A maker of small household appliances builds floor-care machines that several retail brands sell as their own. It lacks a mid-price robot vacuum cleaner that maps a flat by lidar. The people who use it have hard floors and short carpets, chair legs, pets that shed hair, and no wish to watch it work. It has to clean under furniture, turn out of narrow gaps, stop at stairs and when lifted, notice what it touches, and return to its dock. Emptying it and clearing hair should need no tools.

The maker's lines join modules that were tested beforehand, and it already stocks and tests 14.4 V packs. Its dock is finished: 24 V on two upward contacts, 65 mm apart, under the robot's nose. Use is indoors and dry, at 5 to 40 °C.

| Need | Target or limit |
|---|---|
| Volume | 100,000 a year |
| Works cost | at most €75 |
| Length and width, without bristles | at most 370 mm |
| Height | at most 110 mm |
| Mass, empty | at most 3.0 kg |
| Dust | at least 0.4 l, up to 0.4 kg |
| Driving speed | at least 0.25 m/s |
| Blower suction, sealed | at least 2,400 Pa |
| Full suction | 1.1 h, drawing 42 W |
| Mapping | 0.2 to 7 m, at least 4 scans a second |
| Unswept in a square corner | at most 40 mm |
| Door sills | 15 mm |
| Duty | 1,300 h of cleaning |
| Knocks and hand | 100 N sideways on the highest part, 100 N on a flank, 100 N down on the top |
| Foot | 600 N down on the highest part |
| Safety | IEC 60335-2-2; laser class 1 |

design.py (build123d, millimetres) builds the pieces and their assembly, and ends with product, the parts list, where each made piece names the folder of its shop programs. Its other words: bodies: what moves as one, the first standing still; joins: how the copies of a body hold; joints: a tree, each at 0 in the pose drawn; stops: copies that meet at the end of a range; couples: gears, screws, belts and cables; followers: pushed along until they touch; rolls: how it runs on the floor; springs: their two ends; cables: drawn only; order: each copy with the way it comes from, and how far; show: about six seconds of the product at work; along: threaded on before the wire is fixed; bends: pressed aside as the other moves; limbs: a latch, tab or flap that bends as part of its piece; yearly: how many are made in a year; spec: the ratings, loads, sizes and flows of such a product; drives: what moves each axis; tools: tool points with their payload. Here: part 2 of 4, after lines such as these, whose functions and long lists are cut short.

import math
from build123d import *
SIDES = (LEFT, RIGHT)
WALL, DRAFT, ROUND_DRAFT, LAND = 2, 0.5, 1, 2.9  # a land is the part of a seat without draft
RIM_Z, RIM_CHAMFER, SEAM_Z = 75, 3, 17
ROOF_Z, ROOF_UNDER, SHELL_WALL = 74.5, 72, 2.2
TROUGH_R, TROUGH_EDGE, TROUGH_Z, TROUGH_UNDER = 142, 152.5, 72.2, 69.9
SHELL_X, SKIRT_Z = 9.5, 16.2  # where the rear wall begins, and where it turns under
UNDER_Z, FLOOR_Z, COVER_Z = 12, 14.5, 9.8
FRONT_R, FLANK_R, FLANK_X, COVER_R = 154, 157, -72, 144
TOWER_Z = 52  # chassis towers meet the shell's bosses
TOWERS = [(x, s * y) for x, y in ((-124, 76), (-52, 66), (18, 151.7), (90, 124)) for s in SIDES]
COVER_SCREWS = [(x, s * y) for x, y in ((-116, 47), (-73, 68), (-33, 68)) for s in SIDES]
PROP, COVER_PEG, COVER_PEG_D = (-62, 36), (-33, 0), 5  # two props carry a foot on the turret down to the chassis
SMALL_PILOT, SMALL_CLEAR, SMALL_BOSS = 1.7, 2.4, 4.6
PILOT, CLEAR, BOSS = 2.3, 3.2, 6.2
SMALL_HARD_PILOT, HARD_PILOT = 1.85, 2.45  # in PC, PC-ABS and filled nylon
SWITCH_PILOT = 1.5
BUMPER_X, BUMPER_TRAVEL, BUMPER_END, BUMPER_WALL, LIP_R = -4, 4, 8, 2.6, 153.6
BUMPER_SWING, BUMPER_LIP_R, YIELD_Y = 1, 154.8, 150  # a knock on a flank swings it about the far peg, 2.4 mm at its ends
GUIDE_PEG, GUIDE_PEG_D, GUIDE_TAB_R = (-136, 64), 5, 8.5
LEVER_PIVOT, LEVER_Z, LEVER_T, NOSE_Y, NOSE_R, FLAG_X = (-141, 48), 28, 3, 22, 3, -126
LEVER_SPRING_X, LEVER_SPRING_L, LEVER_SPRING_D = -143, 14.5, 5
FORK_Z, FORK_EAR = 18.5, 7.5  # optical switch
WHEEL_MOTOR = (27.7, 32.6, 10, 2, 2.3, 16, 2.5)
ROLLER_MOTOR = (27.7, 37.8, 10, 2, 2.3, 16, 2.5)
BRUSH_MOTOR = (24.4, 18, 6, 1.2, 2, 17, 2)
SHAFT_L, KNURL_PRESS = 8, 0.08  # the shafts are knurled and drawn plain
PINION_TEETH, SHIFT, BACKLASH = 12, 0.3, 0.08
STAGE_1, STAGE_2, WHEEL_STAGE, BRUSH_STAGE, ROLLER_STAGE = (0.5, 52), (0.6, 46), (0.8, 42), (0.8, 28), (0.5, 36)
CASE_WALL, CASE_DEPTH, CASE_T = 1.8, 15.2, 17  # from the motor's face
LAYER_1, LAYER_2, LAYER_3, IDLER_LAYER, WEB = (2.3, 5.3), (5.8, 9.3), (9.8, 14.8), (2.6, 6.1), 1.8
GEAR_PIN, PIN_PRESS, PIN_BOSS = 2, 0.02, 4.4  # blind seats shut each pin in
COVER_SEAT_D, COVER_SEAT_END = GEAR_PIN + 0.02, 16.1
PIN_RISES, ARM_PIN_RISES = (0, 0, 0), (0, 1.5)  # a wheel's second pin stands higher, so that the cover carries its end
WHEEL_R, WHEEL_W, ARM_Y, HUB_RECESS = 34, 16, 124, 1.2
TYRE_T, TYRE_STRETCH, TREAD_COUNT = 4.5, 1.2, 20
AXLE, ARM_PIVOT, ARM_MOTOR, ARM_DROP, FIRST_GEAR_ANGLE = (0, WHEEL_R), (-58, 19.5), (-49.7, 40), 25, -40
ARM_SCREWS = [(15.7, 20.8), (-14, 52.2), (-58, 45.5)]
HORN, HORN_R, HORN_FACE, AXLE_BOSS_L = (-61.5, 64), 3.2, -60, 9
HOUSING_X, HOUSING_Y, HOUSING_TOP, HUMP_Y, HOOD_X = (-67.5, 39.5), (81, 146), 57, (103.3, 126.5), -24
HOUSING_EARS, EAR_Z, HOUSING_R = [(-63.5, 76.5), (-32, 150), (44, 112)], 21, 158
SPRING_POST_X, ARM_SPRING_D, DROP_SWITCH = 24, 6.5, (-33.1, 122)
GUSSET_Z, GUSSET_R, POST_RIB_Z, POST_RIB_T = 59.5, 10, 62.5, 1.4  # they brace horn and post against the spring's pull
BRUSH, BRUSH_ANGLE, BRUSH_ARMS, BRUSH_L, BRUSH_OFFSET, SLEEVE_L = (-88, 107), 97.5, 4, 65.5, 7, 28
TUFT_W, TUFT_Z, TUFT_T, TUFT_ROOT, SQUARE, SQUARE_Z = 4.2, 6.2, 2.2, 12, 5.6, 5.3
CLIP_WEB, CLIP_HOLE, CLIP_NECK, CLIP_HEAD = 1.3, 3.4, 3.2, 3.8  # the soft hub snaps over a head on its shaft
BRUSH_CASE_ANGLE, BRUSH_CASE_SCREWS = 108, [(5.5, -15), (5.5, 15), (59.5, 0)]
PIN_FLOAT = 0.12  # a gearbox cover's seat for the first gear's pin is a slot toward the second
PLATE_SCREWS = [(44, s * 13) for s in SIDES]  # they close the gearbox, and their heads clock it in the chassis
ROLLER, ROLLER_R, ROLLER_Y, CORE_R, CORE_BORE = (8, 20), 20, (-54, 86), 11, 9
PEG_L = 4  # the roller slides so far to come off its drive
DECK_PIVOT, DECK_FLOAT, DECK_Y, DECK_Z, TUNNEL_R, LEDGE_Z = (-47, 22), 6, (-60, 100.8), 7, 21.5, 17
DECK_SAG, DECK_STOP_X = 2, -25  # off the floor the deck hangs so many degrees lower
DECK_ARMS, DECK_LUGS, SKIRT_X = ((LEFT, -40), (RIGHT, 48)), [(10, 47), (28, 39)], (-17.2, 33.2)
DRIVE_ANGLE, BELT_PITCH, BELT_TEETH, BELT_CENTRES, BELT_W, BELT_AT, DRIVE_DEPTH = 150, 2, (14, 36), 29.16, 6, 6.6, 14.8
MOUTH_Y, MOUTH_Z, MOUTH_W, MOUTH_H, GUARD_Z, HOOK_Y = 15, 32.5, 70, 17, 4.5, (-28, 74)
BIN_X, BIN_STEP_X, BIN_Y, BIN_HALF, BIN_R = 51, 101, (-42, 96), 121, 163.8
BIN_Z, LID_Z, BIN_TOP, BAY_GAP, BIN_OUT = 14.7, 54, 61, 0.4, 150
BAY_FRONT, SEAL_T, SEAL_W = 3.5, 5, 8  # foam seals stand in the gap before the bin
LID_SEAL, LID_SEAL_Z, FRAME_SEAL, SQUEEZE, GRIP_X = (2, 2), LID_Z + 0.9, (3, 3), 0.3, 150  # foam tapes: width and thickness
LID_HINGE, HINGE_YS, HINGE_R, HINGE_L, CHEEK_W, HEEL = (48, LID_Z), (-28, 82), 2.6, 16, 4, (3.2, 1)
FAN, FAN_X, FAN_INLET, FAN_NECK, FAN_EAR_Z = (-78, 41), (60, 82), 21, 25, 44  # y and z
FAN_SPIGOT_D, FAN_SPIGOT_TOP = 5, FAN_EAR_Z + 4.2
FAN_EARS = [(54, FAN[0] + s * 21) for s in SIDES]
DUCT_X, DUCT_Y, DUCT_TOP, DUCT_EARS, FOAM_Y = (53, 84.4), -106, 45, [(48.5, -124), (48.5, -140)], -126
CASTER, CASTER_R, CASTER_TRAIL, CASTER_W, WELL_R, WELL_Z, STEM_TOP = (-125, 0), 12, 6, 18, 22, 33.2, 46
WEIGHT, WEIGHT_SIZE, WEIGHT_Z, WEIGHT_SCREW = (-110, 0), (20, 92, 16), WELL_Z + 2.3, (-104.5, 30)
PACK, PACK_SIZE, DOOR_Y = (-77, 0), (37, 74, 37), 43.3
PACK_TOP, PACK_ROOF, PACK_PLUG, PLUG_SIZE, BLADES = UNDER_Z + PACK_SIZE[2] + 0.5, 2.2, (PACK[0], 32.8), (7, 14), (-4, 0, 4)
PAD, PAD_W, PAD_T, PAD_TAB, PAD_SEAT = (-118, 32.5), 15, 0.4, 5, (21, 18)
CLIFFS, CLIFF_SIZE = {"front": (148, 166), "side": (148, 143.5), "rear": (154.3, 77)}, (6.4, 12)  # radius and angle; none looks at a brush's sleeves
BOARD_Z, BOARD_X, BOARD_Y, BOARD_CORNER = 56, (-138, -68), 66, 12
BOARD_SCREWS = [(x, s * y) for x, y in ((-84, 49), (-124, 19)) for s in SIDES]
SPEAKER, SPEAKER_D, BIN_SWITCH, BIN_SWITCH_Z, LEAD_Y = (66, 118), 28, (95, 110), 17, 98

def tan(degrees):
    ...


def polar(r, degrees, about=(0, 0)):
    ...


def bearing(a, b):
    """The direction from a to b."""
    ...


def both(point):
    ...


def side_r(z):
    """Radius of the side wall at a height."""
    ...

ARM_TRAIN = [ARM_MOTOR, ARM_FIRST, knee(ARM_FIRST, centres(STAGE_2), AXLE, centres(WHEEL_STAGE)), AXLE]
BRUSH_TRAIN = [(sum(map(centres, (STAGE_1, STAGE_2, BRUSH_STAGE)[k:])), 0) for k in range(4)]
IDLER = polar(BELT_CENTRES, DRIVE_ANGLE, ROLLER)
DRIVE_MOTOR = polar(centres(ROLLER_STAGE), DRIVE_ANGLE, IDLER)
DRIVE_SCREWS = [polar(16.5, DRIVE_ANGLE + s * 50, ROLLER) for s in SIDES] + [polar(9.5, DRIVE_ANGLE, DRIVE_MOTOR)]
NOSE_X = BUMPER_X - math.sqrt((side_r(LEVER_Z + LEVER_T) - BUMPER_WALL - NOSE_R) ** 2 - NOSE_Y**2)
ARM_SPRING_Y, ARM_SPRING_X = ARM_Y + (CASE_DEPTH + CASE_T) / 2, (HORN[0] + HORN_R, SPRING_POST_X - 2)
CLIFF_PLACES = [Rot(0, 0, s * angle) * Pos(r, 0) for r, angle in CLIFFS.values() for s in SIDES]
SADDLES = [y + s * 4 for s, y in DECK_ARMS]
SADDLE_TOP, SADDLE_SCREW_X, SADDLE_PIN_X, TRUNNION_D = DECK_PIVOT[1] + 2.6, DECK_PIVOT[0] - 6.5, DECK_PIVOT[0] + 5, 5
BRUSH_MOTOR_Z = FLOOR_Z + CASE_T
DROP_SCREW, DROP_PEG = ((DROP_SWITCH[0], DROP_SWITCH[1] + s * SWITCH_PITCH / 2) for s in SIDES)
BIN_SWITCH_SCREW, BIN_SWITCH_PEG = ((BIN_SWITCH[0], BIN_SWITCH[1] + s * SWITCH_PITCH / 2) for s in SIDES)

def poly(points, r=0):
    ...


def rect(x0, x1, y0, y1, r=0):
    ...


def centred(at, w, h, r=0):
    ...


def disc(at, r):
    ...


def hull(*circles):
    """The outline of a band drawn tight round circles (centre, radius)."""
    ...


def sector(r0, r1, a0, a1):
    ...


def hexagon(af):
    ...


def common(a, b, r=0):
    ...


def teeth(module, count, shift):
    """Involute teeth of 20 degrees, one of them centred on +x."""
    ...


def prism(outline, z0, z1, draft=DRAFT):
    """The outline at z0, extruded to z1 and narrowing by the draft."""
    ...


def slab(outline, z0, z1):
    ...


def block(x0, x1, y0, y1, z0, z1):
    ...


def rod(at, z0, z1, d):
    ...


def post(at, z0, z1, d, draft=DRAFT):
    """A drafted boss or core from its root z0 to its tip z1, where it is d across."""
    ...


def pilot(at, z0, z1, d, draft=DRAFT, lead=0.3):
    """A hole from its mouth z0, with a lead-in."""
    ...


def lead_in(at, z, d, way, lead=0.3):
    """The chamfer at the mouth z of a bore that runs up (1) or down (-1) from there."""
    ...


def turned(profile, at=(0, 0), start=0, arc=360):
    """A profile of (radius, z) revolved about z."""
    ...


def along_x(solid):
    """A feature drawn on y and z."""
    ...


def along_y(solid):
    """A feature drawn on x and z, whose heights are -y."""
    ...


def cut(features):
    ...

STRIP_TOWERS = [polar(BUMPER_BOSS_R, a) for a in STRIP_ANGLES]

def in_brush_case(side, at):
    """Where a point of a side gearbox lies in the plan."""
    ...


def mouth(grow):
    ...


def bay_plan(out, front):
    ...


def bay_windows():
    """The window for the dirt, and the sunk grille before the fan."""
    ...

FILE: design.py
def make_chassis():
    r = side_r(SEAM_Z)
    lip = r - SHELL_WALL - 0.2
    pack_x, pack_y = PACK_SIZE[0] + 2, PACK_SIZE[1] + 2
    door_screws, hubs = both((PACK[0], DOOR_Y)), both(BRUSH)
    ears = [at for ear in HOUSING_EARS for at in both(ear)]
    deck_stop = LEDGE_Z - (DECK_STOP_X - DECK_PIVOT[0]) * tan(DECK_SAG)
    with BuildPart() as chassis:
        # floor, rear rim with the lip that locates the shell, and low front wall
        add(turned([(0, UNDER_Z), (r - 4.6, UNDER_Z), (side_r(SKIRT_Z), SKIRT_Z), (r, SEAM_Z), (lip, SEAM_Z), (lip - 0.2, SEAM_Z + 3),
            (lip - 1.9, SEAM_Z + 3), (lip - 2.1, FLOOR_Z), (0, FLOOR_Z)]))
        cut([block(-180, SHELL_X + 0.6, -180, 180, 0, 30), block(BIN_STEP_X, 180, -BIN_HALF - 0.8, BIN_HALF + 0.8, FLOOR_Z, 30)])
        add([rod((0, 0), UNDER_Z, FLOOR_Z, 2 * FRONT_R), slab(common(disc((0, 0), FLANK_R), rect(FLANK_X, -16, -180, 180)), UNDER_Z, FLOOR_Z)])
        add(turned([(FRONT_R - WALL, FLOOR_Z), (FRONT_R, FLOOR_Z), (FRONT_R - 0.1, 24), (FRONT_R - WALL + 0.1, 24)], start=133, arc=94))
        cut([block(-16, SHELL_X + 0.6, s * YIELD_Y, s * 170, 0, 30) for s in SIDES])
        cut([prism(hull(((x + BUMPER_X - 0.5, y), 4.8), ((x + BUMPER_X + BUMPER_TRAVEL + 0.5, y), 4.8)), 25, UNDER_Z - 1)
            for x, y in STRIP_TOWERS[1:3]])
        # bin bay
        bay = prism(bay_plan(2.6, BAY_FRONT + 2.2), FLOOR_Z, BIN_TOP) - prism(bay_plan(BAY_GAP, BAY_FRONT), BIN_TOP, FLOOR_Z)
        add(bay & post((0, 0), FLOOR_Z, BIN_TOP, 2 * (lip - 2)))
        cut(bay_windows() + [prism(centred((LID_HINGE[0], y), 8, HINGE_L + 2), BIN_TOP, LID_Z - HINGE_R - 0.8) for y in HINGE_YS])  # and room for the lid's hinges
        cut([prism(centred(BIN_SWITCH, 12, 15), BIN_TOP, FLOOR_Z), slab(rect(GRIP_X - 11, 180, -23, 23, 8), 0, FLOOR_Z)])  # notches for the bin switch and for the fingers
        add([block(BIN_X - 4, BIN_X + 0.28, y - 1, y + 1, FLOOR_Z, FLOOR_Z + 3) for y in (BIN_Y[0] + 8, BIN_Y[1] - 8)])  # the bin's stops
        # seats of the charging pads, and the peg that locates the bottom cover and takes the gate
        add([slab(centred(at, *PAD_SEAT, 2), COVER_Z, UNDER_Z) for at in both(PAD)] + [rod(COVER_PEG, COVER_Z, UNDER_Z, COVER_PEG_D)])
        # battery well, caster well and the towers for the shell
        add(prism(centred(PACK, pack_x + 4.4, pack_y + 4.4, 4), FLOOR_Z, PACK_TOP + PACK_ROOF))
        add([post(CASTER, FLOOR_Z, WEIGHT_Z, 2 * WELL_R + 4.4), post(CASTER, WELL_Z, STEM_TOP, 9)])
        add([post(at, FLOOR_Z, TOWER_Z, 9) for at in TOWERS])
        # bosses
        add([post(at, FLOOR_Z, BOARD_Z, BOSS) for at in BOARD_SCREWS[:2]] + [post(at, WELL_Z + 1, BOARD_Z, BOSS) for at in BOARD_SCREWS[2:]])
        add([post(at, FLOOR_Z, WEIGHT_Z, BOSS) for at in both(WEIGHT_SCREW)])
        add([post(at, FLOOR_Z, EAR_Z, BOSS) for at in ears] + [post(at, FLOOR_Z, FAN_EAR_Z - 2, 8) for at in FAN_EARS]
            + [post(at, FAN_EAR_Z - 2, FAN_SPIGOT_TOP, FAN_SPIGOT_D - 0.1) for at in FAN_EARS])
        add([post(at, FLOOR_Z, FLOOR_Z + 5, SMALL_BOSS) for at in COVER_SCREWS + door_screws + DUCT_EARS])
        # saddles for the deck's trunnions, and its lower stops
        for y, (_, arm_y) in zip(SADDLES, DECK_ARMS):
            add([prism(rect(SADDLE_SCREW_X, SADDLE_PIN_X + 2, y - 2, y + 2), FLOOR_Z, SADDLE_TOP),
                post((SADDLE_SCREW_X, y), FLOOR_Z, SADDLE_TOP, SMALL_BOSS),
                 rod((SADDLE_PIN_X, y), FLOOR_Z, SADDLE_TOP + 1.8, 1.8), block(DECK_STOP_X - 2, DECK_STOP_X, arm_y - 3, arm_y + 3, FLOOR_Z, deck_stop)])
            cut([along_y(slab(hull((DECK_PIVOT, TRUNNION_D / 2 + 0.1), ((DECK_PIVOT[0], 32), TRUNNION_D / 2 + 0.2)), -y - 2.5, -y + 2.5)),
                pilot((SADDLE_SCREW_X, y), SADDLE_TOP, FLOOR_Z, SMALL_PILOT)])
        # bumper levers: pivots, spring seats, pads for the optical switches, and guide pegs below
        for s in SIDES:
            pivot, y = (LEVER_PIVOT[0], s * LEVER_PIVOT[1]), s * NOSE_Y
            add([post(pivot, FLOOR_Z, LEVER_Z - 0.1, 6.4), rod(pivot, LEVER_Z - 1, LEVER_Z + LEVER_T + 0.1, 4.4),
                rod((GUIDE_PEG[0], s * GUIDE_PEG[1]), COVER_Z, UNDER_Z, GUIDE_PEG_D)])
            seat = [(-3, -4.1), (2, -4.1), (2, 4.1), (-3, 4.1), (-3, 2.6), (-0.13, 2.6), (-0.13, -2.6), (-3, -2.6)]
            add([prism(poly([(LEVER_SPRING_X + u, y + v) for u, v in seat]), FLOOR_Z, LEVER_Z + 5),
                prism(rect(LEVER_SPRING_X - 3, LEVER_SPRING_X + 1, y - 3, y + 3), FLOOR_Z, LEVER_Z - 1.1)
                & prism(rect(-160, -130, y - 0.9, y + 0.9), FLOOR_Z, LEVER_Z)])
            add([post((FLAG_X, pivot[1] + s * FORK_EAR), FLOOR_Z, FORK_Z, SMALL_BOSS), prism(centred((FLAG_X, pivot[1]), 9, 2), FLOOR_Z, FORK_Z)])
            cut([pilot(pivot, LEVER_Z + LEVER_T + 0.1, FLOOR_Z + 2, SMALL_PILOT, lead=0.2),
                pilot((FLAG_X, pivot[1] + s * FORK_EAR), FORK_Z, UNDER_Z + 1, SMALL_PILOT)])
        # speaker seat, and the bin switch's boss and peg
        add(turned([(SPEAKER_D / 2 - 2, FLOOR_Z), (SPEAKER_D / 2 + 1.7, FLOOR_Z), (SPEAKER_D / 2 + 1.6, FLOOR_Z + 3),
            (SPEAKER_D / 2 + 0.15, FLOOR_Z + 3), (SPEAKER_D / 2 + 0.15, FLOOR_Z + 1), (SPEAKER_D / 2 - 2, FLOOR_Z + 1)], SPEAKER))
        add([post(at, FLOOR_Z, BIN_SWITCH_Z, SMALL_BOSS) for at in (BIN_SWITCH_SCREW, BIN_SWITCH_PEG)]
            + [rod(BIN_SWITCH_PEG, BIN_SWITCH_Z, BIN_SWITCH_Z + LAND, 1.9)])
        cut(pilot(BIN_SWITCH_SCREW, BIN_SWITCH_Z, BIN_SWITCH_Z - 4.3, SWITCH_PILOT))
        # rooms cored from below
        cut([prism(centred(PACK, pack_x, pack_y, 2), UNDER_Z, PACK_TOP), post(CASTER, UNDER_Z, WELL_Z, 2 * WELL_R),
            pilot(CASTER, STEM_TOP, WELL_Z, 4.2, 0, 0.15), pilot(CASTER, WELL_Z, WELL_Z + 1, 4.2, 0, 0.5)])
        cut([post(at, UNDER_Z, TOWER_Z - WALL, 6) for at in TOWERS] + [post(at, UNDER_Z, BOARD_Z - 13, 3.2) for at in BOARD_SCREWS[:2]]
            + [post(at, UNDER_Z, FAN_EAR_Z - 5.5, 4.4) for at in FAN_EARS] + [post(at, UNDER_Z, WEIGHT_Z - 12, 3.2) for at in both(WEIGHT_SCREW)])
        # openings in the floor
        cut([slab(rect(-21.5, 38.5, -79.5, 102, 2), 0, FLOOR_Z)] + [slab(rect(-60, 37.5, s * 105.3, s * 143.8, 4), 0, FLOOR_Z) for s in SIDES])
        cut([slab(centred(at, PAD_W + 2.4, PAD_SEAT[1] - 4, 1.5), UNDER_Z, FLOOR_Z) for at in both(PAD)] + [rod(at, 0, FLOOR_Z, 11.8) for at in hubs])
        cut([slab(centred((x + s * (PAD_W / 2 - 0.2), y), 1.2, PAD_TAB + 0.4), 0, UNDER_Z) for x, y in both(PAD) for s in SIDES])
        cut([slab(centred((38, MOUTH_Y), 12, MOUTH_W + 24, 2), 0, FLOOR_Z)]  # under the boot's fold
            + [rod(in_brush_case(s, at), 0, FLOOR_Z, 4.5) for s in SIDES for at in PLATE_SCREWS])
        cut([slab(centred((0, 0), CLIFF_SIZE[0] + 0.1, CLIFF_SIZE[1] + 0.1), 0, FLOOR_Z).moved(place) for place in CLIFF_PLACES])
        cut([rod(polar(ring, 360 * k / count, SPEAKER), 0, FLOOR_Z, 2.8) for ring, count in ((0, 1), (5, 6), (9.8, 12)) for k in range(count)])
        cut(slab(centred(PACK_PLUG, PLUG_SIZE[1] + 0.1, PLUG_SIZE[0] + 0.1), PACK_TOP - 1, PACK_TOP + 3))  # for the battery's socket
        # screw holes
        cut([rod(at, TOWER_Z - 3, TOWER_Z, CLEAR) for at in TOWERS] + [rod(in_brush_case(s, at), 0, FLOOR_Z, SMALL_CLEAR) for s in SIDES
            for at in BRUSH_CASE_SCREWS])
        cut([pilot(at, BOARD_Z, BOARD_Z - 11.5, PILOT) for at in BOARD_SCREWS] + [pilot(at, EAR_Z, UNDER_Z + 1.2, PILOT) for at in ears]
            + [pilot(at, FAN_SPIGOT_TOP, FAN_SPIGOT_TOP - 8.2, SMALL_PILOT) for at in FAN_EARS]
            + [pilot(at, WEIGHT_Z, WEIGHT_Z - 10.5, PILOT) for at in both(WEIGHT_SCREW)])
        cut([pilot(at, UNDER_Z, FLOOR_Z + 3.8, SMALL_PILOT) for at in COVER_SCREWS + door_screws]
            + [pilot(at, FLOOR_Z + 5, UNDER_Z + 1.5, SMALL_PILOT) for at in DUCT_EARS])
    return chassis.part


def sunk_hole(at):
    return turned([(0, COVER_Z), (2.4, COVER_Z), (2.4, COVER_Z + 1.1), (SMALL_CLEAR / 2, COVER_Z + 1.1), (SMALL_CLEAR / 2, UNDER_Z), (0, UNDER_Z)],
        at)


def door_outline(gap):
    return centred(PACK, PACK_SIZE[0] + 5.4 + 2 * gap, 2 * (DOOR_Y + 4.4 + gap), 3)


def make_bottom_cover():
    with BuildPart() as cover:
        add(slab(common(disc((0, 0), COVER_R), rect(-180, -24, -180, 180)), COVER_Z, UNDER_Z))
        chamfer(cover.edges().group_by(Axis.Z)[0], 1)
        openings = [door_outline(0.3), hull((CASTER, WELL_R + 0.3), ((-170, 0), WELL_R + 0.3)), disc(COVER_PEG, COVER_PEG_D / 2 + 0.15)]
        for s in SIDES:
            hub, tab = (BRUSH[0], s * BRUSH[1]), GUIDE_TAB_R + 1
            openings += [rect(-63, 0, s * 103, s * 180, 4), rect(-180, GUIDE_PEG[0] + tab + BUMPER_TRAVEL, s * (GUIDE_PEG[1] - tab),
                s * (GUIDE_PEG[1] + tab), 2), hull((hub, 6.5), ((1.2 * hub[0], 1.2 * hub[1]), 6.5))]
            openings += [disc(at, 2.6) for at in (in_brush_case(s, screw) for screw in BRUSH_CASE_SCREWS) if math.hypot(*at) < COVER_R]
            openings += [rect(PAD[0] - PAD_SEAT[0] / 2 - 0.3, PAD[0] + PAD_SEAT[0] / 2 + 0.3, s * 10, s * (PAD[1] + PAD_SEAT[1] / 2 + 0.3), 2)]
        cut([slab(outline, 0, FLOOR_Z) for outline in openings] + [sunk_hole(at) for at in COVER_SCREWS])
    return cover.part


def make_battery_door():
    with BuildPart() as door:
        add(slab(door_outline(0), COVER_Z, UNDER_Z))
        chamfer(door.edges().group_by(Axis.Z)[0], 0.4)
        cut([sunk_hole(at) for at in both((PACK[0], DOOR_Y))])
    return door.part


def make_battery():
    """Four 18650 cells, 65 long, in a sleeve. The cap beyond their ends holds the protection board and three contacts."""
    top, y = PACK_SIZE[2], PACK_PLUG[1]
    with BuildPart() as pack:
        Box(*PACK_SIZE, align=(Align.CENTER, Align.CENTER, Align.MIN))
        fillet(pack.edges().filter_by(Axis.Y), 8)
        cut([slab(centred((0, y), PLUG_SIZE[1] + 3, PLUG_SIZE[0] + 3), top - 1, top)] + [slab(centred((x, y), 0.6, 5), top - 7, top) for x in BLADES])
    return pack.part


def make_counterweight():
    with BuildPart() as bar:
        Box(*WEIGHT_SIZE, align=(Align.CENTER, Align.CENTER, Align.MIN))
        cut([rod(at, 0, WEIGHT_SIZE[2], 3.4) for at in both((WEIGHT_SCREW[0] - WEIGHT[0], WEIGHT_SCREW[1]))])
    return bar.part


def make_battery_socket():
    """It snaps into the roof of the well from below; the pack is pushed onto its blades."""
    w, length = PLUG_SIZE
    with BuildPart() as connector:
        add([slab(centred((0, 0), w, length), 0, 4.6), slab(centred((0, 0), w + 2, length + 2), -1.2, 0)]
            + [slab(centred((0, v), 3.6, 0.6), -6.5, -1.2) for v in BLADES])
        add([along_x(slab(poly([(s * length / 2, PACK_ROOF), (s * (length / 2 + 0.5), PACK_ROOF), (s * (length / 2 + 0.5), PACK_ROOF + 0.3),
            (s * length / 2, 4.4)]), -2, 2)) for s in SIDES])  # barbs
    return connector.part


def make_charging_pad(bent=True):
    """Its two tabs are bent over inside the chassis, where its lead is soldered on."""
    x, t, top, lug = PAD_W / 2 - 2 * PAD_T, PAD_T, PAD_T + UNDER_Z - COVER_Z, 3
    with BuildPart() as pad:
        add(slab(centred((0, 0), 2 * x, PAD_W), 0, t))
        tab = [sector(t, 2 * t, -90, 0).moved(Pos(x, 2 * t)), rect(x + t, x + 2 * t, 2 * t, top - t + (0 if bent else lug + 0.75 * math.pi * t))]
        tab += [sector(t, 2 * t, 0, 90).moved(Pos(x, top - t)), rect(x - lug, x, top, top + t)] if bent else []
        with PolarLocations(0, 2):
            add([along_y(slab(part, -PAD_TAB / 2, PAD_TAB / 2)) for part in tab])
    return pad.part


def make_cliff_sensor():
    w, length = CLIFF_SIZE
    with BuildPart() as sensor:
        add([block(-w / 2, w / 2, -length / 2, length / 2, UNDER_Z - 1.5, 21),
            block(-w / 2, w / 2, -length / 2 - 1, length / 2 + 1, FLOOR_Z, FLOOR_Z + 1.2)])
        add([along_x(slab(poly([(s * length / 2, UNDER_Z - 1.5), (s * (length / 2 + 0.45), UNDER_Z - 0.2), (s * (length / 2 + 0.45), UNDER_Z),
            (s * length / 2, UNDER_Z)]), -2, 2)) for s in SIDES])  # barbs
        cut([rod(at, 0, UNDER_Z - 0.5, 3.4) for at in both((0, 2.4))] + [block(-1.5, 1.5, -3.5, 3.5, 18, 21)])  # emitter, receiver and socket
    return sensor.part


def make_speaker():
    r = SPEAKER_D / 2
    with BuildPart() as speaker:
        add(turned([(r - 2, 0), (r, 0), (r, 1.1), (r - 2.3, 1.1), (11.4, 3.1), (6.75, 3.1), (6.75, 5), (0, 5), (0, 1), (4.8, 2), (r - 2, 0.6)]))
    return speaker.part


# ---------------------------------------------------------------- caster
FORK_ROOF, FORK_SKIRT_Z, RUNNER_Z = 25.7, 14, 4.5


def make_caster_fork():
    """Its skirt stays inside the well. The cheeks run down as ramps of 20 degrees, which lift the roller onto a sill."""
    z, nose = FORK_SKIRT_Z, 4 - WELL_R
    ramp = hull(((CASTER_TRAIL, RUNNER_Z + 6), 6), ((nose + 1.5, z), 1.5), ((CASTER_TRAIL + 5, z), 1.5))
    with BuildPart() as fork:
        add(turned([(0, z), (WELL_R - 1, z), (WELL_R - 1.3, 20), (13, 27.7), (4.1, 27.7), (4, WELL_Z - 0.05), (0, WELL_Z - 0.05)]))
        room = turned([(0, z), (WELL_R - 3, z), (WELL_R - 3.3, 19.2), (12.2, FORK_ROOF), (0, FORK_ROOF)])
        cheeks = [rect(-30, 30, s * (CASTER_W / 2 + 0.15), s * (CASTER_W / 2 + 2.7)) for s in SIDES]
        cut(room - [prism(cheek, 26, 0) for cheek in cheeks])
        add([prism(cheek, 26, 0) & along_y(slab(ramp, -20, 20)) & post((0, 0), z, 0, 2 * WELL_R - 2.4) for cheek in cheeks])
        cut([pilot((0, 0), FORK_ROOF, WELL_Z, 4 - KNURL_PRESS, 0), along_y(rod((CASTER_TRAIL, CASTER_R), -25, 25, 2.96))])
    return fork.part


def make_caster_roller():
    half, end = CASTER_W / 2, CASTER_R - 2.5
    with BuildPart() as roller:
        with BuildSketch(Plane.XZ):
            with BuildLine():
                ThreePointArc((end, -half), (CASTER_R, 0), (end, half))
                Polyline((end, half), (1.7, half), (1.6, LAND), (1.6, -LAND), (1.7, -half), (end, -half))
            make_face()
        revolve(axis=Axis.Z)
        cut([turned([(3.4, s * half), (end - 1.4, s * half), (end - 1.5, s), (3.5, s)]) for s in SIDES])
    return roller.part


STEM_L, STEM_GROOVE, STEM_GROOVE_D = 23.4, (2, 3.1), 3.2
STEM_PROFILE = [(0, 0), (1.7, 0), (2, 0.5), (2, STEM_L), (3.3, STEM_L), (3.5, STEM_L + 0.2), (3.5, STEM_L + 0.9), (3.2, STEM_L + 1.2),
    (0, STEM_L + 1.2)]


def make_caster_stem():
    """Knurled into the fork. An O-ring in its groove springs out above the chassis, so the caster pulls out by hand."""
    with BuildPart() as stem:
        add(turned(STEM_PROFILE))
        cut(rod((0, 0), *STEM_GROOVE, 5) - rod((0, 0), *STEM_GROOVE, STEM_GROOVE_D))
    return stem.part

# ---------------------------------------------------------------- bumper levers
def make_right_lever():
    """About its pivot; the nose bears on the bumper, and after 1 mm of its way the flag clears the beam of the optical switch."""
    x, y, seat, flag = NOSE_X - LEVER_PIVOT[0], NOSE_Y - LEVER_PIVOT[1], LEVER_SPRING_X - LEVER_SPRING_L - LEVER_PIVOT[0], FLAG_X - LEVER_PIVOT[0]
    elbow = (seat - 0.5, y + 11)
    with BuildPart() as lever:
        add([slab(hull(((0, 0), 4.4), (elbow, 2)), 0, LEVER_T), slab(hull(((0, 0), 4), ((flag, 0), 2.6)), 0, LEVER_T)])
        add([slab(poly([(seat, y - 3.2), (seat, y + 4), (elbow[0] + 1.5, elbow[1]), (elbow[0] - 1.9, elbow[1]), (x - 1.5, y), (x, y - 3.2)]), 0,
            LEVER_T), rod((x, y), 0, LEVER_T, 2 * NOSE_R)])
        add([block(seat, seat + 3, y - 1.5, y + 1.5, 0.5, LEVER_T - 0.5), prism(centred((flag, 0.9), 1.3, 3), 0, -5.5)])
        cut(rod((0, 0), 0, LEVER_T, 4.6))
    return lever.part


def make_left_lever():
    with BuildPart() as lever:
        add(make_right_lever())
        mirror(about=Plane.XZ, mode=Mode.REPLACE)
    return lever.part


def make_optical_switch():
    with BuildPart() as fork:
        add([block(-5, 5, -2.5, 2.5, 0, 8.8), slab(hull(((0, 0), 2.5), ((0, FORK_EAR), 2.5)), 0, 1.8)])
        cut([block(-1.6, 1.6, -3, 3, 3, 9), rod((0, FORK_EAR), 0, 2, SMALL_CLEAR)])
    return fork.part


def make_spring(d, wire, length):
    with BuildPart() as spring:
        add(turned([(d / 2 - wire, 0), (d / 2, 0), (d / 2, length), (d / 2 - wire, length)]))
    return spring.part


def make_lever_spring():
    return make_spring(LEVER_SPRING_D, 0.4, LEVER_SPRING_L)


def make_suspension_spring():
    return make_spring(ARM_SPRING_D, 0.7, ARM_SPRING_X[1] - ARM_SPRING_X[0])


# ---------------------------------------------------------------- gears; z runs from the motor's face
def make_pinion(shaft=WHEEL_MOTOR[4]):
    """A flat ram presses it on until it meets the shaft's end."""
    with BuildPart() as pinion:
        add(slab(teeth(STAGE_1[0], PINION_TEETH, SHIFT), LAYER_1[0], SHAFT_L))
        cut(pilot((0, 0), LAYER_1[0], SHAFT_L, shaft - KNURL_PRESS, 0))
    return pinion.part


def make_brush_pinion():
    return make_pinion(BRUSH_MOTOR[4])


def gear_wheel(stage, layer, hub_r=0):
    """A toothed rim on a web, which lies on the far side from the motor."""
    rim, web = stage[0] * (stage[1] / 2 - 1.5) - 1.6, layer[1] - WEB
    wheel = slab(teeth(*stage, -SHIFT), *layer)
    return wheel - turned([(hub_r, layer[0]), (rim, layer[0]), (rim - 0.1, web), (hub_r and hub_r + 0.1, web)])


def make_first_gear():
    with BuildPart() as gear:
        add([gear_wheel(STAGE_1, LAYER_1), slab(teeth(STAGE_2[0], PINION_TEETH, SHIFT), LAYER_1[1], LAYER_2[1] + 0.2)])
        cut(pilot((0, 0), LAYER_1[1] - WEB, CASE_T, GEAR_PIN + 0.08, 0))
    return gear.part


def make_second_gear():
    with BuildPart() as gear:
        add([gear_wheel(STAGE_2, LAYER_2, 2.6), slab(teeth(WHEEL_STAGE[0], PINION_TEETH, SHIFT), LAYER_2[1], CASE_DEPTH - 0.15)])
        cut(pilot((0, 0), LAYER_2[0], CASE_T, GEAR_PIN + 0.08, 0))
    return gear.part


def make_axle_gear():
    with BuildPart() as gear:
        add(gear_wheel(WHEEL_STAGE, LAYER_3, 5.4))
        cut([slab(hexagon(AXLE_HEXES[0] - 0.04), 0, CASE_T), rod((0, 0), AXLE_HEAD, CASE_T, 7.96), lead_in((0, 0), AXLE_HEAD, AXLE_HEXES[0], -1, 0.6)])
    return gear.part


def make_brush_gear():
    """Gear, journal, the square that drives the brush, and the head that holds its hub."""
    shoulder, end = BRUSH_MOTOR_Z - COVER_Z + 0.3, BRUSH_MOTOR_Z - SQUARE_Z
    neck, head, under = CLIP_NECK / 2, CLIP_HEAD / 2, end + CLIP_WEB - 0.1
    wide = under + (head - neck) / tan(30)
    with BuildPart() as gear:
        add([gear_wheel(BRUSH_STAGE, LAYER_3, 2.8), rod((0, 0), LAYER_3[1], CASE_DEPTH - 0.1, 11), rod((0, 0), LAYER_3[1], shoulder, 7.9),
            prism(centred((0, 0), SQUARE, SQUARE), shoulder, end),
            turned([(0, end - 0.1), (neck, end - 0.1), (neck, under), (head, wide), (head, wide + 0.2), (1.3, under + 1.4), (0, under + 1.4)])])
        cut(pilot((0, 0), LAYER_3[0], 16.05, GEAR_PIN + 0.08, 0))
    return gear.part


def motor_screws(motor, at, toward):
    return [polar(motor[5] / 2, bearing(at, toward) + s * 90, at) for s in SIDES]


def motor_holes(motor, at, toward, z0, z1):
    return [rod(at, z0, z1, motor[2] + 0.1)] + [rod(p, z0, z1, motor[6] + 0.3) for p in motor_screws(motor, at, toward)]


def case_outline(train, output_r, screws, inset=0, more=()):
    return hull(*((at, r - inset) for at, r in (*zip(train, (13.5, 16, 16.8, output_r)), *((at, 2.7) for at in screws), *more)))


BOSS_TOPS, COVER_FACES = (LAYER_1[1] - WEB - 0.15, LAYER_2[0] - 0.15, LAYER_2[0] - 0.4), (LAYER_2[1] + 0.35, CASE_DEPTH)


def pin_bosses(*pins, rises=PIN_RISES):
    return [post(at, 1, z, PIN_BOSS) for at, z in zip(pins, BOSS_TOPS)] + [pin_cap(at) for at, rise in zip(pins, rises) if not rise]


def pin_seats(*pins, rises=PIN_RISES):
    return [pilot(at, z, rise, GEAR_PIN - PIN_PRESS, 0) for at, z, rise in zip(pins, BOSS_TOPS, rises)]


def cover_seats(first, second, rises=PIN_RISES):
    """A slot for the first pin, with a lead-in, and a round seat for the second."""
    z, lead, place = COVER_FACES[0], 0.3, Pos(*first) * Rot(0, 0, bearing(first, second))
    slot, slot_mouth = (hull(*(((s * PIN_FLOAT, 0), COVER_SEAT_D / 2 + flare) for s in SIDES)) for flare in (0, lead))
    return [slab(slot, z, COVER_SEAT_END).moved(place), prism(slot_mouth, z, z + lead, 45).moved(place),
        pilot(second, COVER_FACES[1], rises[1] + COVER_SEAT_END, COVER_SEAT_D, 0)]


def pin_cap(at):
    return rod(at, -1, 0, 3.6)


def horn():
    return [rect(HORN_FACE - 3.5, HORN_FACE, ARM_MOTOR[1], HORN[1]), disc(HORN, HORN_R)]


# ---------------------------------------------------------------- wheel modules
def arm_outline(inset=0):
    return case_outline(ARM_TRAIN, 20, ARM_SCREWS, inset, [(ARM_PIVOT, 4.2)])


def make_left_arm():
    """The gearbox case, which is the swing arm."""
    motor, first, second, _ = ARM_TRAIN
    barrel = HOUSING_Y[0] + WALL + 0.4 - ARM_Y
    with BuildPart() as arm:
        add([prism(arm_outline(), 0, CASE_DEPTH, ROUND_DRAFT), prism(rect(-4, 4, 50, HOUSING_TOP - WALL), 0, 6)])  # with its upper stop
        add([prism(outline, 0, 4.5) for outline in horn()])
        cut(prism(arm_outline(CASE_WALL - 0.1), CASE_DEPTH, CASE_WALL, ROUND_DRAFT))
        add([post(at, 0.5, CASE_DEPTH, SMALL_BOSS) for at in ARM_SCREWS] + pin_bosses(first, second, rises=ARM_PIN_RISES)
            + [post(AXLE, 1, LAYER_3[0] - 0.2, 12.4), post(AXLE, 0, -AXLE_BOSS_L, 12.4)])
        add([post(ARM_PIVOT, 0.5, CASE_DEPTH, 7), post(ARM_PIVOT, 0, barrel, 7.2)])
        cut(motor_holes(WHEEL_MOTOR, motor, first, 0, CASE_WALL) + [pilot(at, CASE_DEPTH, 3, SMALL_HARD_PILOT) for at in ARM_SCREWS]
            + pin_seats(first, second, rises=ARM_PIN_RISES))
        # seats of the two axle bushes, and the pivot's bore
        cut([pilot(AXLE, LAYER_3[0] - 0.2, LAYER_3[0] - 5.2, 8.95, 0), pilot(AXLE, -AXLE_BOSS_L, 5 - AXLE_BOSS_L, 8.95, 0), post(AXLE, -5, 5, 7)])
        cut([rod(ARM_PIVOT, -LAND, LAND, 3.1), post(ARM_PIVOT, CASE_DEPTH, LAND, 3.1, ROUND_DRAFT), post(ARM_PIVOT, barrel, -LAND, 3.3)])
    return arm.part


def make_left_arm_cover():
    """Its horn has the eye for the spring."""
    _, first, second, _ = ARM_TRAIN
    gusset = (rect(HORN[0], HORN_FACE + GUSSET_R, ARM_MOTOR[1], GUSSET_Z) - disc((HORN_FACE + GUSSET_R, GUSSET_Z), GUSSET_R)).faces()[0]
    with BuildPart() as cover:
        add([slab(outline, CASE_DEPTH, CASE_T) for outline in (arm_outline(0.2), *horn(), gusset)])
        add([post(first, CASE_DEPTH, COVER_FACES[0], PIN_BOSS), rod(ARM_PIVOT, CASE_T, HOUSING_Y[1] - WALL - 0.3 - ARM_Y, 6.4)])
        add(rod(second, CASE_T, CASE_T + ARM_PIN_RISES[1], PIN_BOSS))
        cut(cover_seats(first, second, rises=ARM_PIN_RISES) + [rod(at, 0, 25, SMALL_CLEAR) for at in (*ARM_SCREWS, HORN)]
            + [rod(ARM_PIVOT, 0, 25, 3.1)])
    return cover.part


def make_right_arm():
    with BuildPart() as arm:
        add(make_left_arm())
        mirror(about=Plane.XZ, mode=Mode.REPLACE)
    return arm.part


def make_right_arm_cover():
    with BuildPart() as cover:
        add(make_left_arm_cover())
        mirror(about=Plane.XZ, mode=Mode.REPLACE)
    return cover.part


def housing_plan(inset):
    (x0, x1), (y0, y1) = HOUSING_X, HOUSING_Y
    x0, x1, y0, y1, hood, hump = x0 + inset, x1 - inset, y0 + inset, y1 - inset, HOOD_X - inset, HUMP_Y[0] + inset
    plan = poly([(x0, y0), (hood, y0), (hood, hump), (x1, hump), (x1, y1), (x0, y1)], 6 - inset)
    return common(plan, disc((0, 0), HOUSING_R - 0.75 * inset))  # its corner leaves the bumper room to swing


def housing_ears():
    return [hull((at, 3.6), (root, 3.9)) for at, root in zip(HOUSING_EARS, ((-60, 83), (-32, 145), (39, 112)))]


def make_right_housing():
    stop_x = ARM_PIVOT[0] + (HORN_FACE - ARM_PIVOT[0]) / math.cos(math.radians(ARM_DROP)) + (HOUSING_TOP - ARM_PIVOT[1]) * tan(ARM_DROP)

    def room(inset):
        hump = prism(rect(-34, 34, HUMP_Y[0] + inset, HUMP_Y[1] - inset), FLOOR_Z, 75) & along_y(rod(AXLE, -150, -100, 2 * (WHEEL_R + 3.5 - inset)))
        return [prism(housing_plan(inset), FLOOR_Z, HOUSING_TOP - inset), hump & block(-40, 40, 100, 150, HOUSING_TOP - inset - 1, 80)]

    with BuildPart() as housing:
        add(room(0) + [slab(ear, EAR_Z, EAR_Z + 2.5) for ear in housing_ears()])
        cut(room(WALL))
        # the spring's post with its rib, the drop switch's boss and peg, slots for the horns and a way for the motor's lead
        add([rod((SPRING_POST_X, ARM_SPRING_Y), HOUSING_TOP, HORN[1] + 1, 4), post((SPRING_POST_X, ARM_SPRING_Y), HORN[1] + 1, TROUGH_UNDER - 0.5, 3,
            6)])
        add(prism(rect(SPRING_POST_X, HOUSING_X[1], ARM_SPRING_Y - POST_RIB_T / 2, ARM_SPRING_Y + POST_RIB_T / 2), HOUSING_TOP, POST_RIB_Z)
            & post((SPRING_POST_X, ARM_SPRING_Y), HOUSING_TOP, POST_RIB_Z, 6, 45))
        add([post(DROP_SCREW, HOUSING_TOP - 1, HOUSING_TOP - 5.3, 4), rod(DROP_PEG, HOUSING_TOP, HOUSING_TOP + LAND, 1.9)])
        cut(pilot(DROP_SCREW, HOUSING_TOP, HOUSING_TOP - 4.3, SWITCH_PILOT))
        add([prism(centred((-46, LEAD_Y + s * 4.3), 8, 1.4, 0.4), HOUSING_TOP, HOUSING_TOP + 7) for s in SIDES])  # a channel for the leads
        slots = [rect(HORN[0] - HORN_R - 0.3, stop_x, ARM_Y + w0, ARM_Y + w1)
            for w0, w1 in ((-0.5, 5), (CASE_DEPTH - 0.5, CASE_T + 0.5))] + [rect(-57, -30, 84.5, 92.5, 3)]
        cut([slab(slot, HOUSING_TOP - WALL - 0.01, HOUSING_TOP + 1) for slot in slots])
        cut([rod(at, EAR_Z, EAR_Z + 3, CLEAR) for at in HOUSING_EARS] + [along_y(rod(ARM_PIVOT, -150, -75, 2.96))])
    return housing.part


def make_left_housing():
    with BuildPart() as housing:
        add(make_right_housing())
        mirror(about=Plane.XZ, mode=Mode.REPLACE)
    return housing.part


AXLE_HEAD, AXLE_TIP, AXLE_STEP, AXLE_HEXES = LAYER_3[1] - 1.3, HUB_RECESS - WHEEL_W - 1, -AXLE_BOSS_L - 0.2, (5.5, 4)
AXLE_NOSE = [(0, AXLE_TIP - 2), (1.3, AXLE_TIP - 2), (1.5, AXLE_TIP - 1.7), (1.5, AXLE_TIP)]
AXLE_SHANK = [(2.33, AXLE_STEP), (2.47, AXLE_STEP + 0.5), (2.47, LAYER_3[0])]
AXLE_CAP = [(3.8, AXLE_HEAD), (4, AXLE_HEAD + 0.2), (4, AXLE_HEAD + 1.3), (3.8, AXLE_HEAD + 1.5), (0, AXLE_HEAD + 1.5)]


def make_axle():
    """Hexagons key the gear and the wheel; a push-on washer on its nose keeps the wheel on."""
    with BuildPart() as axle:
        add(turned([(0, AXLE_STEP), *AXLE_SHANK, (AXLE_SHANK[-1][0], AXLE_HEAD), *AXLE_CAP]))
        add([slab(hexagon(AXLE_HEXES[0]), LAYER_3[0], AXLE_HEAD), slab(hexagon(AXLE_HEXES[1]), AXLE_TIP, AXLE_STEP),
            turned([*AXLE_NOSE, (0, AXLE_TIP)])])
    return axle.part


def make_push_washer():
    with BuildPart() as washer:
        add(turned([(1.49, -1), (3.2, 0), (4.85, 0), (4.85, -0.2), (3.25, -0.2), (1.49, -1.25)]))
        with PolarLocations(0, 4):
            cut(block(0, 3, -0.2, 0.2, -2, 0))
    return washer.part


def tyre_key():
    return prism(centred((WHEEL_R - TYRE_T, 0), 2, 2), 0, WHEEL_W)


def make_wheel():
    r, hub = WHEEL_R - TYRE_T, WHEEL_W + 1 - AXLE_BOSS_L - 0.2
    with BuildPart() as wheel:
        add(turned([(0, 0), (r + 0.1, 0), (r - 0.05, WHEEL_W - 0.5), (r - 0.5, WHEEL_W), (r - 1.8, WHEEL_W), (r - 1.95, WALL),
                    (8.5, WALL), (8.3, 14), (7, 14), (6.8, WALL + HUB_RECESS), (4.6, WALL + HUB_RECESS), (4.5, hub), (0, hub)]))  # the ring round the hub is a labyrinth
        with PolarLocations(0, 6):
            add(prism(rect(7.6, r - 1, -0.65, 0.65), WALL, 9))
        with PolarLocations(0, TREAD_COUNT):
            add(tyre_key())
        cut([slab(hexagon(AXLE_HEXES[1] - 0.05), 0, hub), rod((0, 0), 0, HUB_RECESS, 10.2), lead_in((0, 0), hub, AXLE_HEXES[1], -1, 0.6)])
    return wheel.part


def make_tyre():
    with BuildPart() as tyre:
        add(rod((0, 0), 0, WHEEL_W, 2 * WHEEL_R))
        chamfer(tyre.edges().filter_by(GeomType.CIRCLE), 0.8)
        cut(rod((0, 0), 0, WHEEL_W, 2 * (WHEEL_R - TYRE_T) - TYRE_STRETCH))
        with PolarLocations(0, TREAD_COUNT):  # grooves for the wheel's keys, and staggered tread
            cut(tyre_key())
            cut([block(WHEEL_R - 1.6, WHEEL_R + 1, -1.6, 1.6, z0, z1).moved(Rot(0, 0, a))
                for z0, z1, a in ((0, WHEEL_W / 2 - 0.8, 4.5), (WHEEL_W / 2 + 0.8, WHEEL_W, 13.5))])
    return tyre.part


# ---------------------------------------------------------------- side gearboxes
def brush_case_outline(inset=0):
    return case_outline(BRUSH_TRAIN, 14.3, BRUSH_CASE_SCREWS + PLATE_SCREWS, inset)


def make_brush_case():
    (motor, first, second, output), screws = BRUSH_TRAIN, BRUSH_CASE_SCREWS + PLATE_SCREWS
    with BuildPart() as case:
        add(prism(brush_case_outline(), 0, CASE_DEPTH, ROUND_DRAFT))
        cut(prism(brush_case_outline(CASE_WALL - 0.1), CASE_DEPTH, CASE_WALL, ROUND_DRAFT))
        add([post(at, 0.5, CASE_DEPTH, SMALL_BOSS) for at in screws] + pin_bosses(first, second, output))
        cut(motor_holes(BRUSH_MOTOR, motor, first, 0, CASE_WALL) + [pilot(at, CASE_DEPTH, 3, SMALL_HARD_PILOT) for at in screws]
            + pin_seats(first, second, output))
    return case.part


def make_brush_plate():
    _, first, second, output = BRUSH_TRAIN
    collar = BRUSH_MOTOR_Z - COVER_Z
    with BuildPart() as plate:
        add([slab(brush_case_outline(0.1), CASE_DEPTH, CASE_T), post(first, CASE_DEPTH, COVER_FACES[0], PIN_BOSS),
            post(output, CASE_T, collar, 11.5)])
        cut(cover_seats(first, second) + [rod(at, 0, 25, SMALL_CLEAR) for at in BRUSH_CASE_SCREWS + PLATE_SCREWS]
            + [pilot(output, CASE_DEPTH, collar, 8.1, 0)])
    return plate.part


# ---------------------------------------------------------------- brush deck
def tunnel(r, foot):
    """The section round the roller: a half round on flared legs."""
    x, z = ROLLER
    return Face(Wire([Edge.make_three_point_arc((x + r, z), (x, z + r), (x - r, z)),
        *Wire.make_polygon([(x - r, z), (x - r - 0.3, foot), (x + r + 0.3, foot), (x + r, z)], close=False).edges()]))


def deck_arm(y):
    return rect(DECK_PIVOT[0] - 4, ROLLER[0] - 18, y - 1.5, y + 1.5)


def deck_room():
    ends = prism(rect(-40, 60, DECK_Y[0] + WALL - 0.3, DECK_Y[1] - WALL), DECK_Z, 50)
    return (along_y(slab(tunnel(TUNNEL_R, DECK_Z), -110, 70)) & ends) + prism(rect(ROLLER[0], SKIRT_X[1] - 2.7, MOUTH_Y - MOUTH_W / 2 + 1,
        MOUTH_Y + MOUTH_W / 2 - 1, 1), DECK_Z, 41)


def under_collar():
    return prism(rect(SKIRT_X[1] - 0.45, 60, MOUTH_Y - MOUTH_W / 2 - 0.4, MOUTH_Y + MOUTH_W / 2 + 0.4), DECK_Z, MOUTH_Z - MOUTH_H / 2 + 3)


def make_deck():
    y0, y1 = DECK_Y
    with BuildPart() as deck:
        add([along_y(slab(tunnel(TUNNEL_R + WALL, DECK_Z), -110, 70)) & prism(rect(-40, 60, -70, y1), DECK_Z, 50),
            prism(rect(*SKIRT_X, -70, y1), DECK_Z, LEDGE_Z)])  # with ledges for the guard's latches
        add(prism(rect(ROLLER[0], SKIRT_X[1], MOUTH_Y - MOUTH_W / 2 - 1.5, MOUTH_Y + MOUTH_W / 2 + 1.5, 1), DECK_Z, 43))  # mouth
        cut(under_collar())
        # its collar, with a bead above and below that the boot's neck snaps behind
        add([along_x(prism(mouth(0.05), SKIRT_X[1] - 2, COLLAR_X))] + [block(BOOT_X[1], COLLAR_X - 0.2, MOUTH_Y - MOUTH_W / 2 + 4,
            MOUTH_Y + MOUTH_W / 2 - 4, MOUTH_Z + s * (MOUTH_H / 2 - 0.5), MOUTH_Z + s * (MOUTH_H / 2 + BEAD)) for s in SIDES])
        add([along_y(slab(hull((at, 2.6), ((at[0], at[1] - 14), 2.9)), -y0 - 8, -y0)) & prism(rect(-40, 60, -70, y0 + 8), 20, 55)
            for at in DECK_LUGS])
        for s, y in DECK_ARMS:
            add([prism(deck_arm(y), LEDGE_Z, DECK_PIVOT[1] + 4), along_y(rod(DECK_PIVOT, -y, -y - s * 6.5, TRUNNION_D))])
        cut([block(-40, 60, -80, y0, 0, 60), deck_room(), along_x(prism(mouth(-1.4), COLLAR_X + 0.5, SKIRT_X[1] - 4))])
        cut([along_y(rod(ROLLER, -y0 - 3, -y0, 15.2))] + [along_y(pilot(at, -y0, -y0 - 7, SMALL_HARD_PILOT)) for at in DECK_LUGS])
    return deck.part


def make_trunnion_cap():
    with BuildPart() as cap:
        add(slab(hull(((SADDLE_SCREW_X - DECK_PIVOT[0], 0), 2.4), ((SADDLE_PIN_X - DECK_PIVOT[0], 0), 2.4)), 0, WALL))
        cut([rod((SADDLE_SCREW_X - DECK_PIVOT[0], 0), 0, WALL, SMALL_CLEAR), rod((SADDLE_PIN_X - DECK_PIVOT[0], 0), 0, WALL, 2)])
    return cap.part


def drive_outline(inset=0):
    return hull((ROLLER, 15.6 - inset), (IDLER, 12.3 - inset), (DRIVE_MOTOR, 13.3 - inset), *((at, 2.7 - inset) for at in DRIVE_SCREWS))


def make_drive_case():
    with BuildPart() as case:
        add([prism(drive_outline(), 0, DRIVE_DEPTH, ROUND_DRAFT), slab(hull(*((at, 3.6) for at in DECK_LUGS), (ROLLER, 12)), 0, WALL)])
        cut(prism(drive_outline(CASE_WALL - 0.1), DRIVE_DEPTH, CASE_WALL, ROUND_DRAFT))
        add([post(at, 0.5, DRIVE_DEPTH, SMALL_BOSS) for at in DRIVE_SCREWS] + [post(IDLER, 1, IDLER_LAYER[1] - WEB - 0.15, PIN_BOSS),
            post(ROLLER, 1, 5.8, 15.4), rod(ROLLER, -1.7, 0, 15)])
        cut(motor_holes(ROLLER_MOTOR, DRIVE_MOTOR, IDLER, 0, CASE_WALL) + [pilot(at, DRIVE_DEPTH, 3, SMALL_HARD_PILOT) for at in DRIVE_SCREWS]
            + [rod(at, 0, WALL, SMALL_CLEAR) for at in DECK_LUGS])
        cut([pilot(IDLER, IDLER_LAYER[1] - WEB - 0.15, 0, GEAR_PIN - PIN_PRESS, 0), pilot(ROLLER, 5.8, -0.2, 11.95, 0), rod(ROLLER, -2, 0, 9)])
    return case.part


def make_drive_cover():
    with BuildPart() as cover:
        add([slab(drive_outline(0.2), DRIVE_DEPTH, DRIVE_DEPTH + WALL), rod(IDLER, BELT_AT + BELT_W + 0.8, DRIVE_DEPTH, 5),
            rod(IDLER, DRIVE_DEPTH, DRIVE_DEPTH + WALL + 0.4, 5), post(ROLLER, DRIVE_DEPTH, DRIVE_DEPTH + WALL + 3, 7),
            rod(ROLLER, DRIVE_DEPTH - 0.5, DRIVE_DEPTH, 7)])
        cut([rod(at, 0, 20, SMALL_CLEAR) for at in DRIVE_SCREWS]
            + [pilot(IDLER, BELT_AT + BELT_W + 0.8, 16.1, GEAR_PIN + 0.02, 0),
                pilot(ROLLER, DRIVE_DEPTH - 0.5, DRIVE_DEPTH + WALL + 2, 3 - PIN_PRESS, 0)])
    return cover.part


def pulley_r(count):
    return count * BELT_PITCH / (2 * math.pi) - 0.254  # round-tooth belt of 2 mm pitch


def pulley(count, z0, z1):
    return rod((0, 0), z0, z1, 2 * pulley_r(count)) - [rod(polar(pulley_r(count) - 0.18, 360 * (k + 0.5) / count), z0, z1, 1.14)
        for k in range(count)]


def make_belt_idler():
    with BuildPart() as idler:
        add([gear_wheel(ROLLER_STAGE, IDLER_LAYER), pulley(BELT_TEETH[0], IDLER_LAYER[1], BELT_AT + BELT_W + 0.6)])
        cut(pilot((0, 0), IDLER_LAYER[1] - WEB, 20, GEAR_PIN + 0.08, 0))
    return idler.part


def make_roller_pulley():
    z0, z1 = BELT_AT - 0.6, BELT_AT + BELT_W + 0.5
    with BuildPart() as wheel:
        add([pulley(BELT_TEETH[1], z0, z1), rod((0, 0), z1, z1 + 1, 25.2), rod((0, 0), -0.3, z0, 7.85), post((0, 0), -0.3, -3.8, 7.6, ROUND_DRAFT),
            prism(centred((0, 0), SQUARE, SQUARE, 0.6), -3.8, -3.8 - PEG_L)])
        cut([turned([(4.7, z0), (8.9, z0), (8.8, z1 - 1), (4.8, z1 - 1)]), pilot((0, 0), z1 + 1, BELT_AT, 3.1, 0),
            post((0, 0), -3.8 - PEG_L, BELT_AT, 2.2)])
    return wheel.part


def make_belt():
    with BuildPart() as belt:  # its teeth are left out
        for grow, mode in ((0.63, Mode.ADD), (0, Mode.SUBTRACT)):
            add(slab(hull((IDLER, pulley_r(BELT_TEETH[0]) + grow), (ROLLER, pulley_r(BELT_TEETH[1]) + grow)), BELT_AT, BELT_AT + BELT_W), mode=mode)
    return belt.part


ROLLER_L = ROLLER_Y[1] - ROLLER_Y[0]
BLADE = [(7.05, -2), (8.95, -2), (8.95, -1), (CORE_R, -1), (ROLLER_R, -0.45), (ROLLER_R, 0.45), (CORE_R, 1), (8.95, 1), (8.95, 2),
    (7.05, 2)]


def make_roller_core():
    with BuildPart() as core:
        with BuildSketch():
            Circle(CORE_R)
            Rectangle(CORE_BORE, CORE_BORE, mode=Mode.SUBTRACT)
            with PolarLocations(8, 4):  # T slots for blades and bristles
                Rectangle(2, 4.2, mode=Mode.SUBTRACT)
            with PolarLocations(10, 4):
                Rectangle(3, 2.2, mode=Mode.SUBTRACT)
        extrude(amount=ROLLER_L)
    return core.part


def make_roller_blade():
    with BuildPart() as blade:
        add(slab(poly(BLADE), 0, ROLLER_L))
    return blade.part


def make_bristle_strip():
    """Its tufts lean in a V whose ends lead, and so bring the dirt to the middle. They are 0.7 longer than drawn, and bend on the floor"""
    count = 29
    with BuildPart() as strip:
        add([block(7.05, 8.95, -2, 2, 0, ROLLER_L), block(8, CORE_R + 1.6, -1, 1, 0, ROLLER_L)])
        for k in range(count):
            lean = 35 - 70 * abs(2 * k / (count - 1) - 1)
            root = (CORE_R + 0.8, 0)
            reach = math.sqrt((ROLLER_R + 1) ** 2 - (root[0] * math.sin(math.radians(lean))) ** 2) - root[0] * math.cos(math.radians(lean))
            add(Solid.make_cone(0.8, 1.7, reach, Plane(origin=(*root, 2.5 + k * (ROLLER_L - 5) / (count - 1)), z_dir=(*polar(1, lean), 0))))
        add(rod((0, 0), 0, ROLLER_L, 2 * ROLLER_R), mode=Mode.INTERSECT)
    return strip.part


def roller_cap():
    return [rod((0, 0), -WALL, 0, 2 * CORE_R), prism(centred((0, 0), CORE_BORE - 0.05, CORE_BORE - 0.05, 0.5), 0, 9)]


def make_drive_cap():
    with BuildPart() as cap:
        add(roller_cap())
        cut(prism(centred((0, 0), SQUARE + 0.2, SQUARE + 0.2), -WALL, 7.2))
    return cap.part


def make_idle_cap():
    with BuildPart() as cap:
        add(roller_cap() + [rod((0, 0), -3.8, -WALL, 5.1)])
        cut([pilot((0, 0), -3.8, 4, 2.95, 0, 0.2), post((0, 0), 9, 5.5, 5)])
    return cap.part


END_BLOCK = (3.2, 8.3)


def make_end_block():
    """It fills the tunnel's end and carries the roller's bearing; z runs from the roller's end."""
    with BuildPart() as end:
        add(prism(tunnel(TUNNEL_R - 0.1, DECK_Z), *END_BLOCK, ROUND_DRAFT))
        cut(prism(tunnel(TUNNEL_R - 1.7, DECK_Z + 1.6), END_BLOCK[1], 5, ROUND_DRAFT))
        add(post(ROLLER, 4, 7, 10.4))
        cut([pilot(ROLLER, 7, 4, 6.96, 0), rod(ROLLER, 3, 5, 5.8)])
    return end.part


FELT_D = (5.3, 18)


def make_felt_washer():
    return make_ring(*FELT_D, 1)


SCRAPER = [(25.5, 0), (27, 0), (27, DECK_Z - 1.2), (32.5, DECK_Z - 1.2), (32.5, DECK_Z), (25.5, DECK_Z)]


def latch_windows():
    """Their tops give each hook a ramp of 45 degrees: about 30 N pull one end of the guard off."""
    ramp = [(1, 0), (1, LEDGE_Z - 1.07), (-2, LEDGE_Z + 1.93), (-2, 0)]
    return [prism(rect(x + s * 0.5, x - s * 1.7, y - 5.1, y + 5.1), GUARD_Z, LEDGE_Z + 3, ROUND_DRAFT)
        & along_y(slab(poly([(x + s * u, z) for u, z in ramp]), -110, 70))
            for x, s in zip(SKIRT_X, SIDES) for y in HOOK_Y]


def make_guard():
    with BuildPart() as guard:
        add(slab(rect(SKIRT_X[0] - 2.6, SKIRT_X[1] + 2.6, DECK_Y[0] + 0.2, DECK_Y[1], 2), GUARD_Z, DECK_Z))
        chamfer(guard.edges().group_by(Axis.Z)[0], 1.2)
        cut([slab(rect(-8.5, SCRAPER[1][0], *ROLLER_Y, 0), 0, DECK_Z), block(20, SCRAPER[3][0] + 0.1, *ROLLER_Y, SCRAPER[3][1], DECK_Z)])
        for x, s in zip(SKIRT_X, SIDES):
            hook = [(-0.6, DECK_Z), (1.8, DECK_Z), (1.5, LEDGE_Z + 3.3), (0.5, LEDGE_Z + 3.3), (-0.6, LEDGE_Z + 1)]
            add([along_y(slab(poly([(x + s * u, z) for u, z in hook]), -y - 5, -y + 5)) & prism(rect(-40, 60, y - 4.8, y + 4.8), DECK_Z, 30)
                for y in HOOK_Y])
        cut(latch_windows())
        # two keepers stand behind the end block, and hold the roller on its drive
        add([prism(rect(x - 0.7, x + 0.7, ROLLER_Y[1] + END_BLOCK[1] + 0.2, DECK_Y[1] - WALL - 0.4), DECK_Z, ROLLER[1])
            for x in (ROLLER[0] + s * (TUNNEL_R - 1.1) for s in SIDES)])
    return guard.part


def make_scraper():
    with BuildPart() as scraper:
        add(slab(poly(SCRAPER), 0, ROLLER_L - 0.6))
    return scraper.part


# ---------------------------------------------------------------- air way
BOOT_X, BOOT_FOLD, COLLAR_X, BEAD = (33.4, 36.3, 40.4, 44.5, BIN_X - BAY_FRONT - 1.9), 8, 37.7, 0.9


def boot_fold(grow):
    _, neck, crest, flange, _ = BOOT_X
    return [prism(mouth(BOOT_FOLD + grow), crest, x, math.degrees(math.atan((BOOT_FOLD - 1) / abs(x - crest)))) for x in (neck, flange)]


def make_boot():
    """Drawn on y and z: a bellows, snapped onto the deck's collar and bonded to the bay's wall. Its fold, of 30 Shore A, lets the collar lift 9 mm with under 3 N."""
    front, neck, _, flange, wall = BOOT_X
    with BuildPart() as boot:
        add([slab(mouth(2.7), front, neck), *boot_fold(1.7), slab(mouth(5.5), flange, wall)])
        cut([slab(mouth(-0.3), front, neck), *boot_fold(0), slab(mouth(1), flange, wall)])
    return boot.part


def make_mouth_seal():
    """This seal and the fan's are squeezed 25 to 30%; they push the bin against its latch with about 17 N."""
    with BuildPart() as seal:
        with BuildSketch():
            RectangleRounded(MOUTH_W + 2 + 2 * SEAL_W, MOUTH_H + 2 + 2 * SEAL_W, 4 + SEAL_W)
            RectangleRounded(MOUTH_W + 2, MOUTH_H + 2, 4, mode=Mode.SUBTRACT)
        extrude(amount=SEAL_T)
    return seal.part


def make_fan_seal():
    return make_ring(FAN_INLET, FAN_INLET + 2 * SEAL_W, SEAL_T)


GASKET_FACE = BIN_STEP_X - BAY_FRONT - 1.3


def make_fan_gasket():
    """It is stretched over the fan's neck, and its face is squeezed against the bay's wall round the grille."""
    neck, grip = FAN_NECK / 2, 0.5
    with BuildPart() as gasket:
        add(turned([(neck - grip, 85), (neck + 1.5, 85), (neck + 2, GASKET_FACE), (FAN_INLET / 2 + 1, GASKET_FACE), (FAN_INLET / 2, 90),
            (neck - grip, 90)]))
    return gasket.part
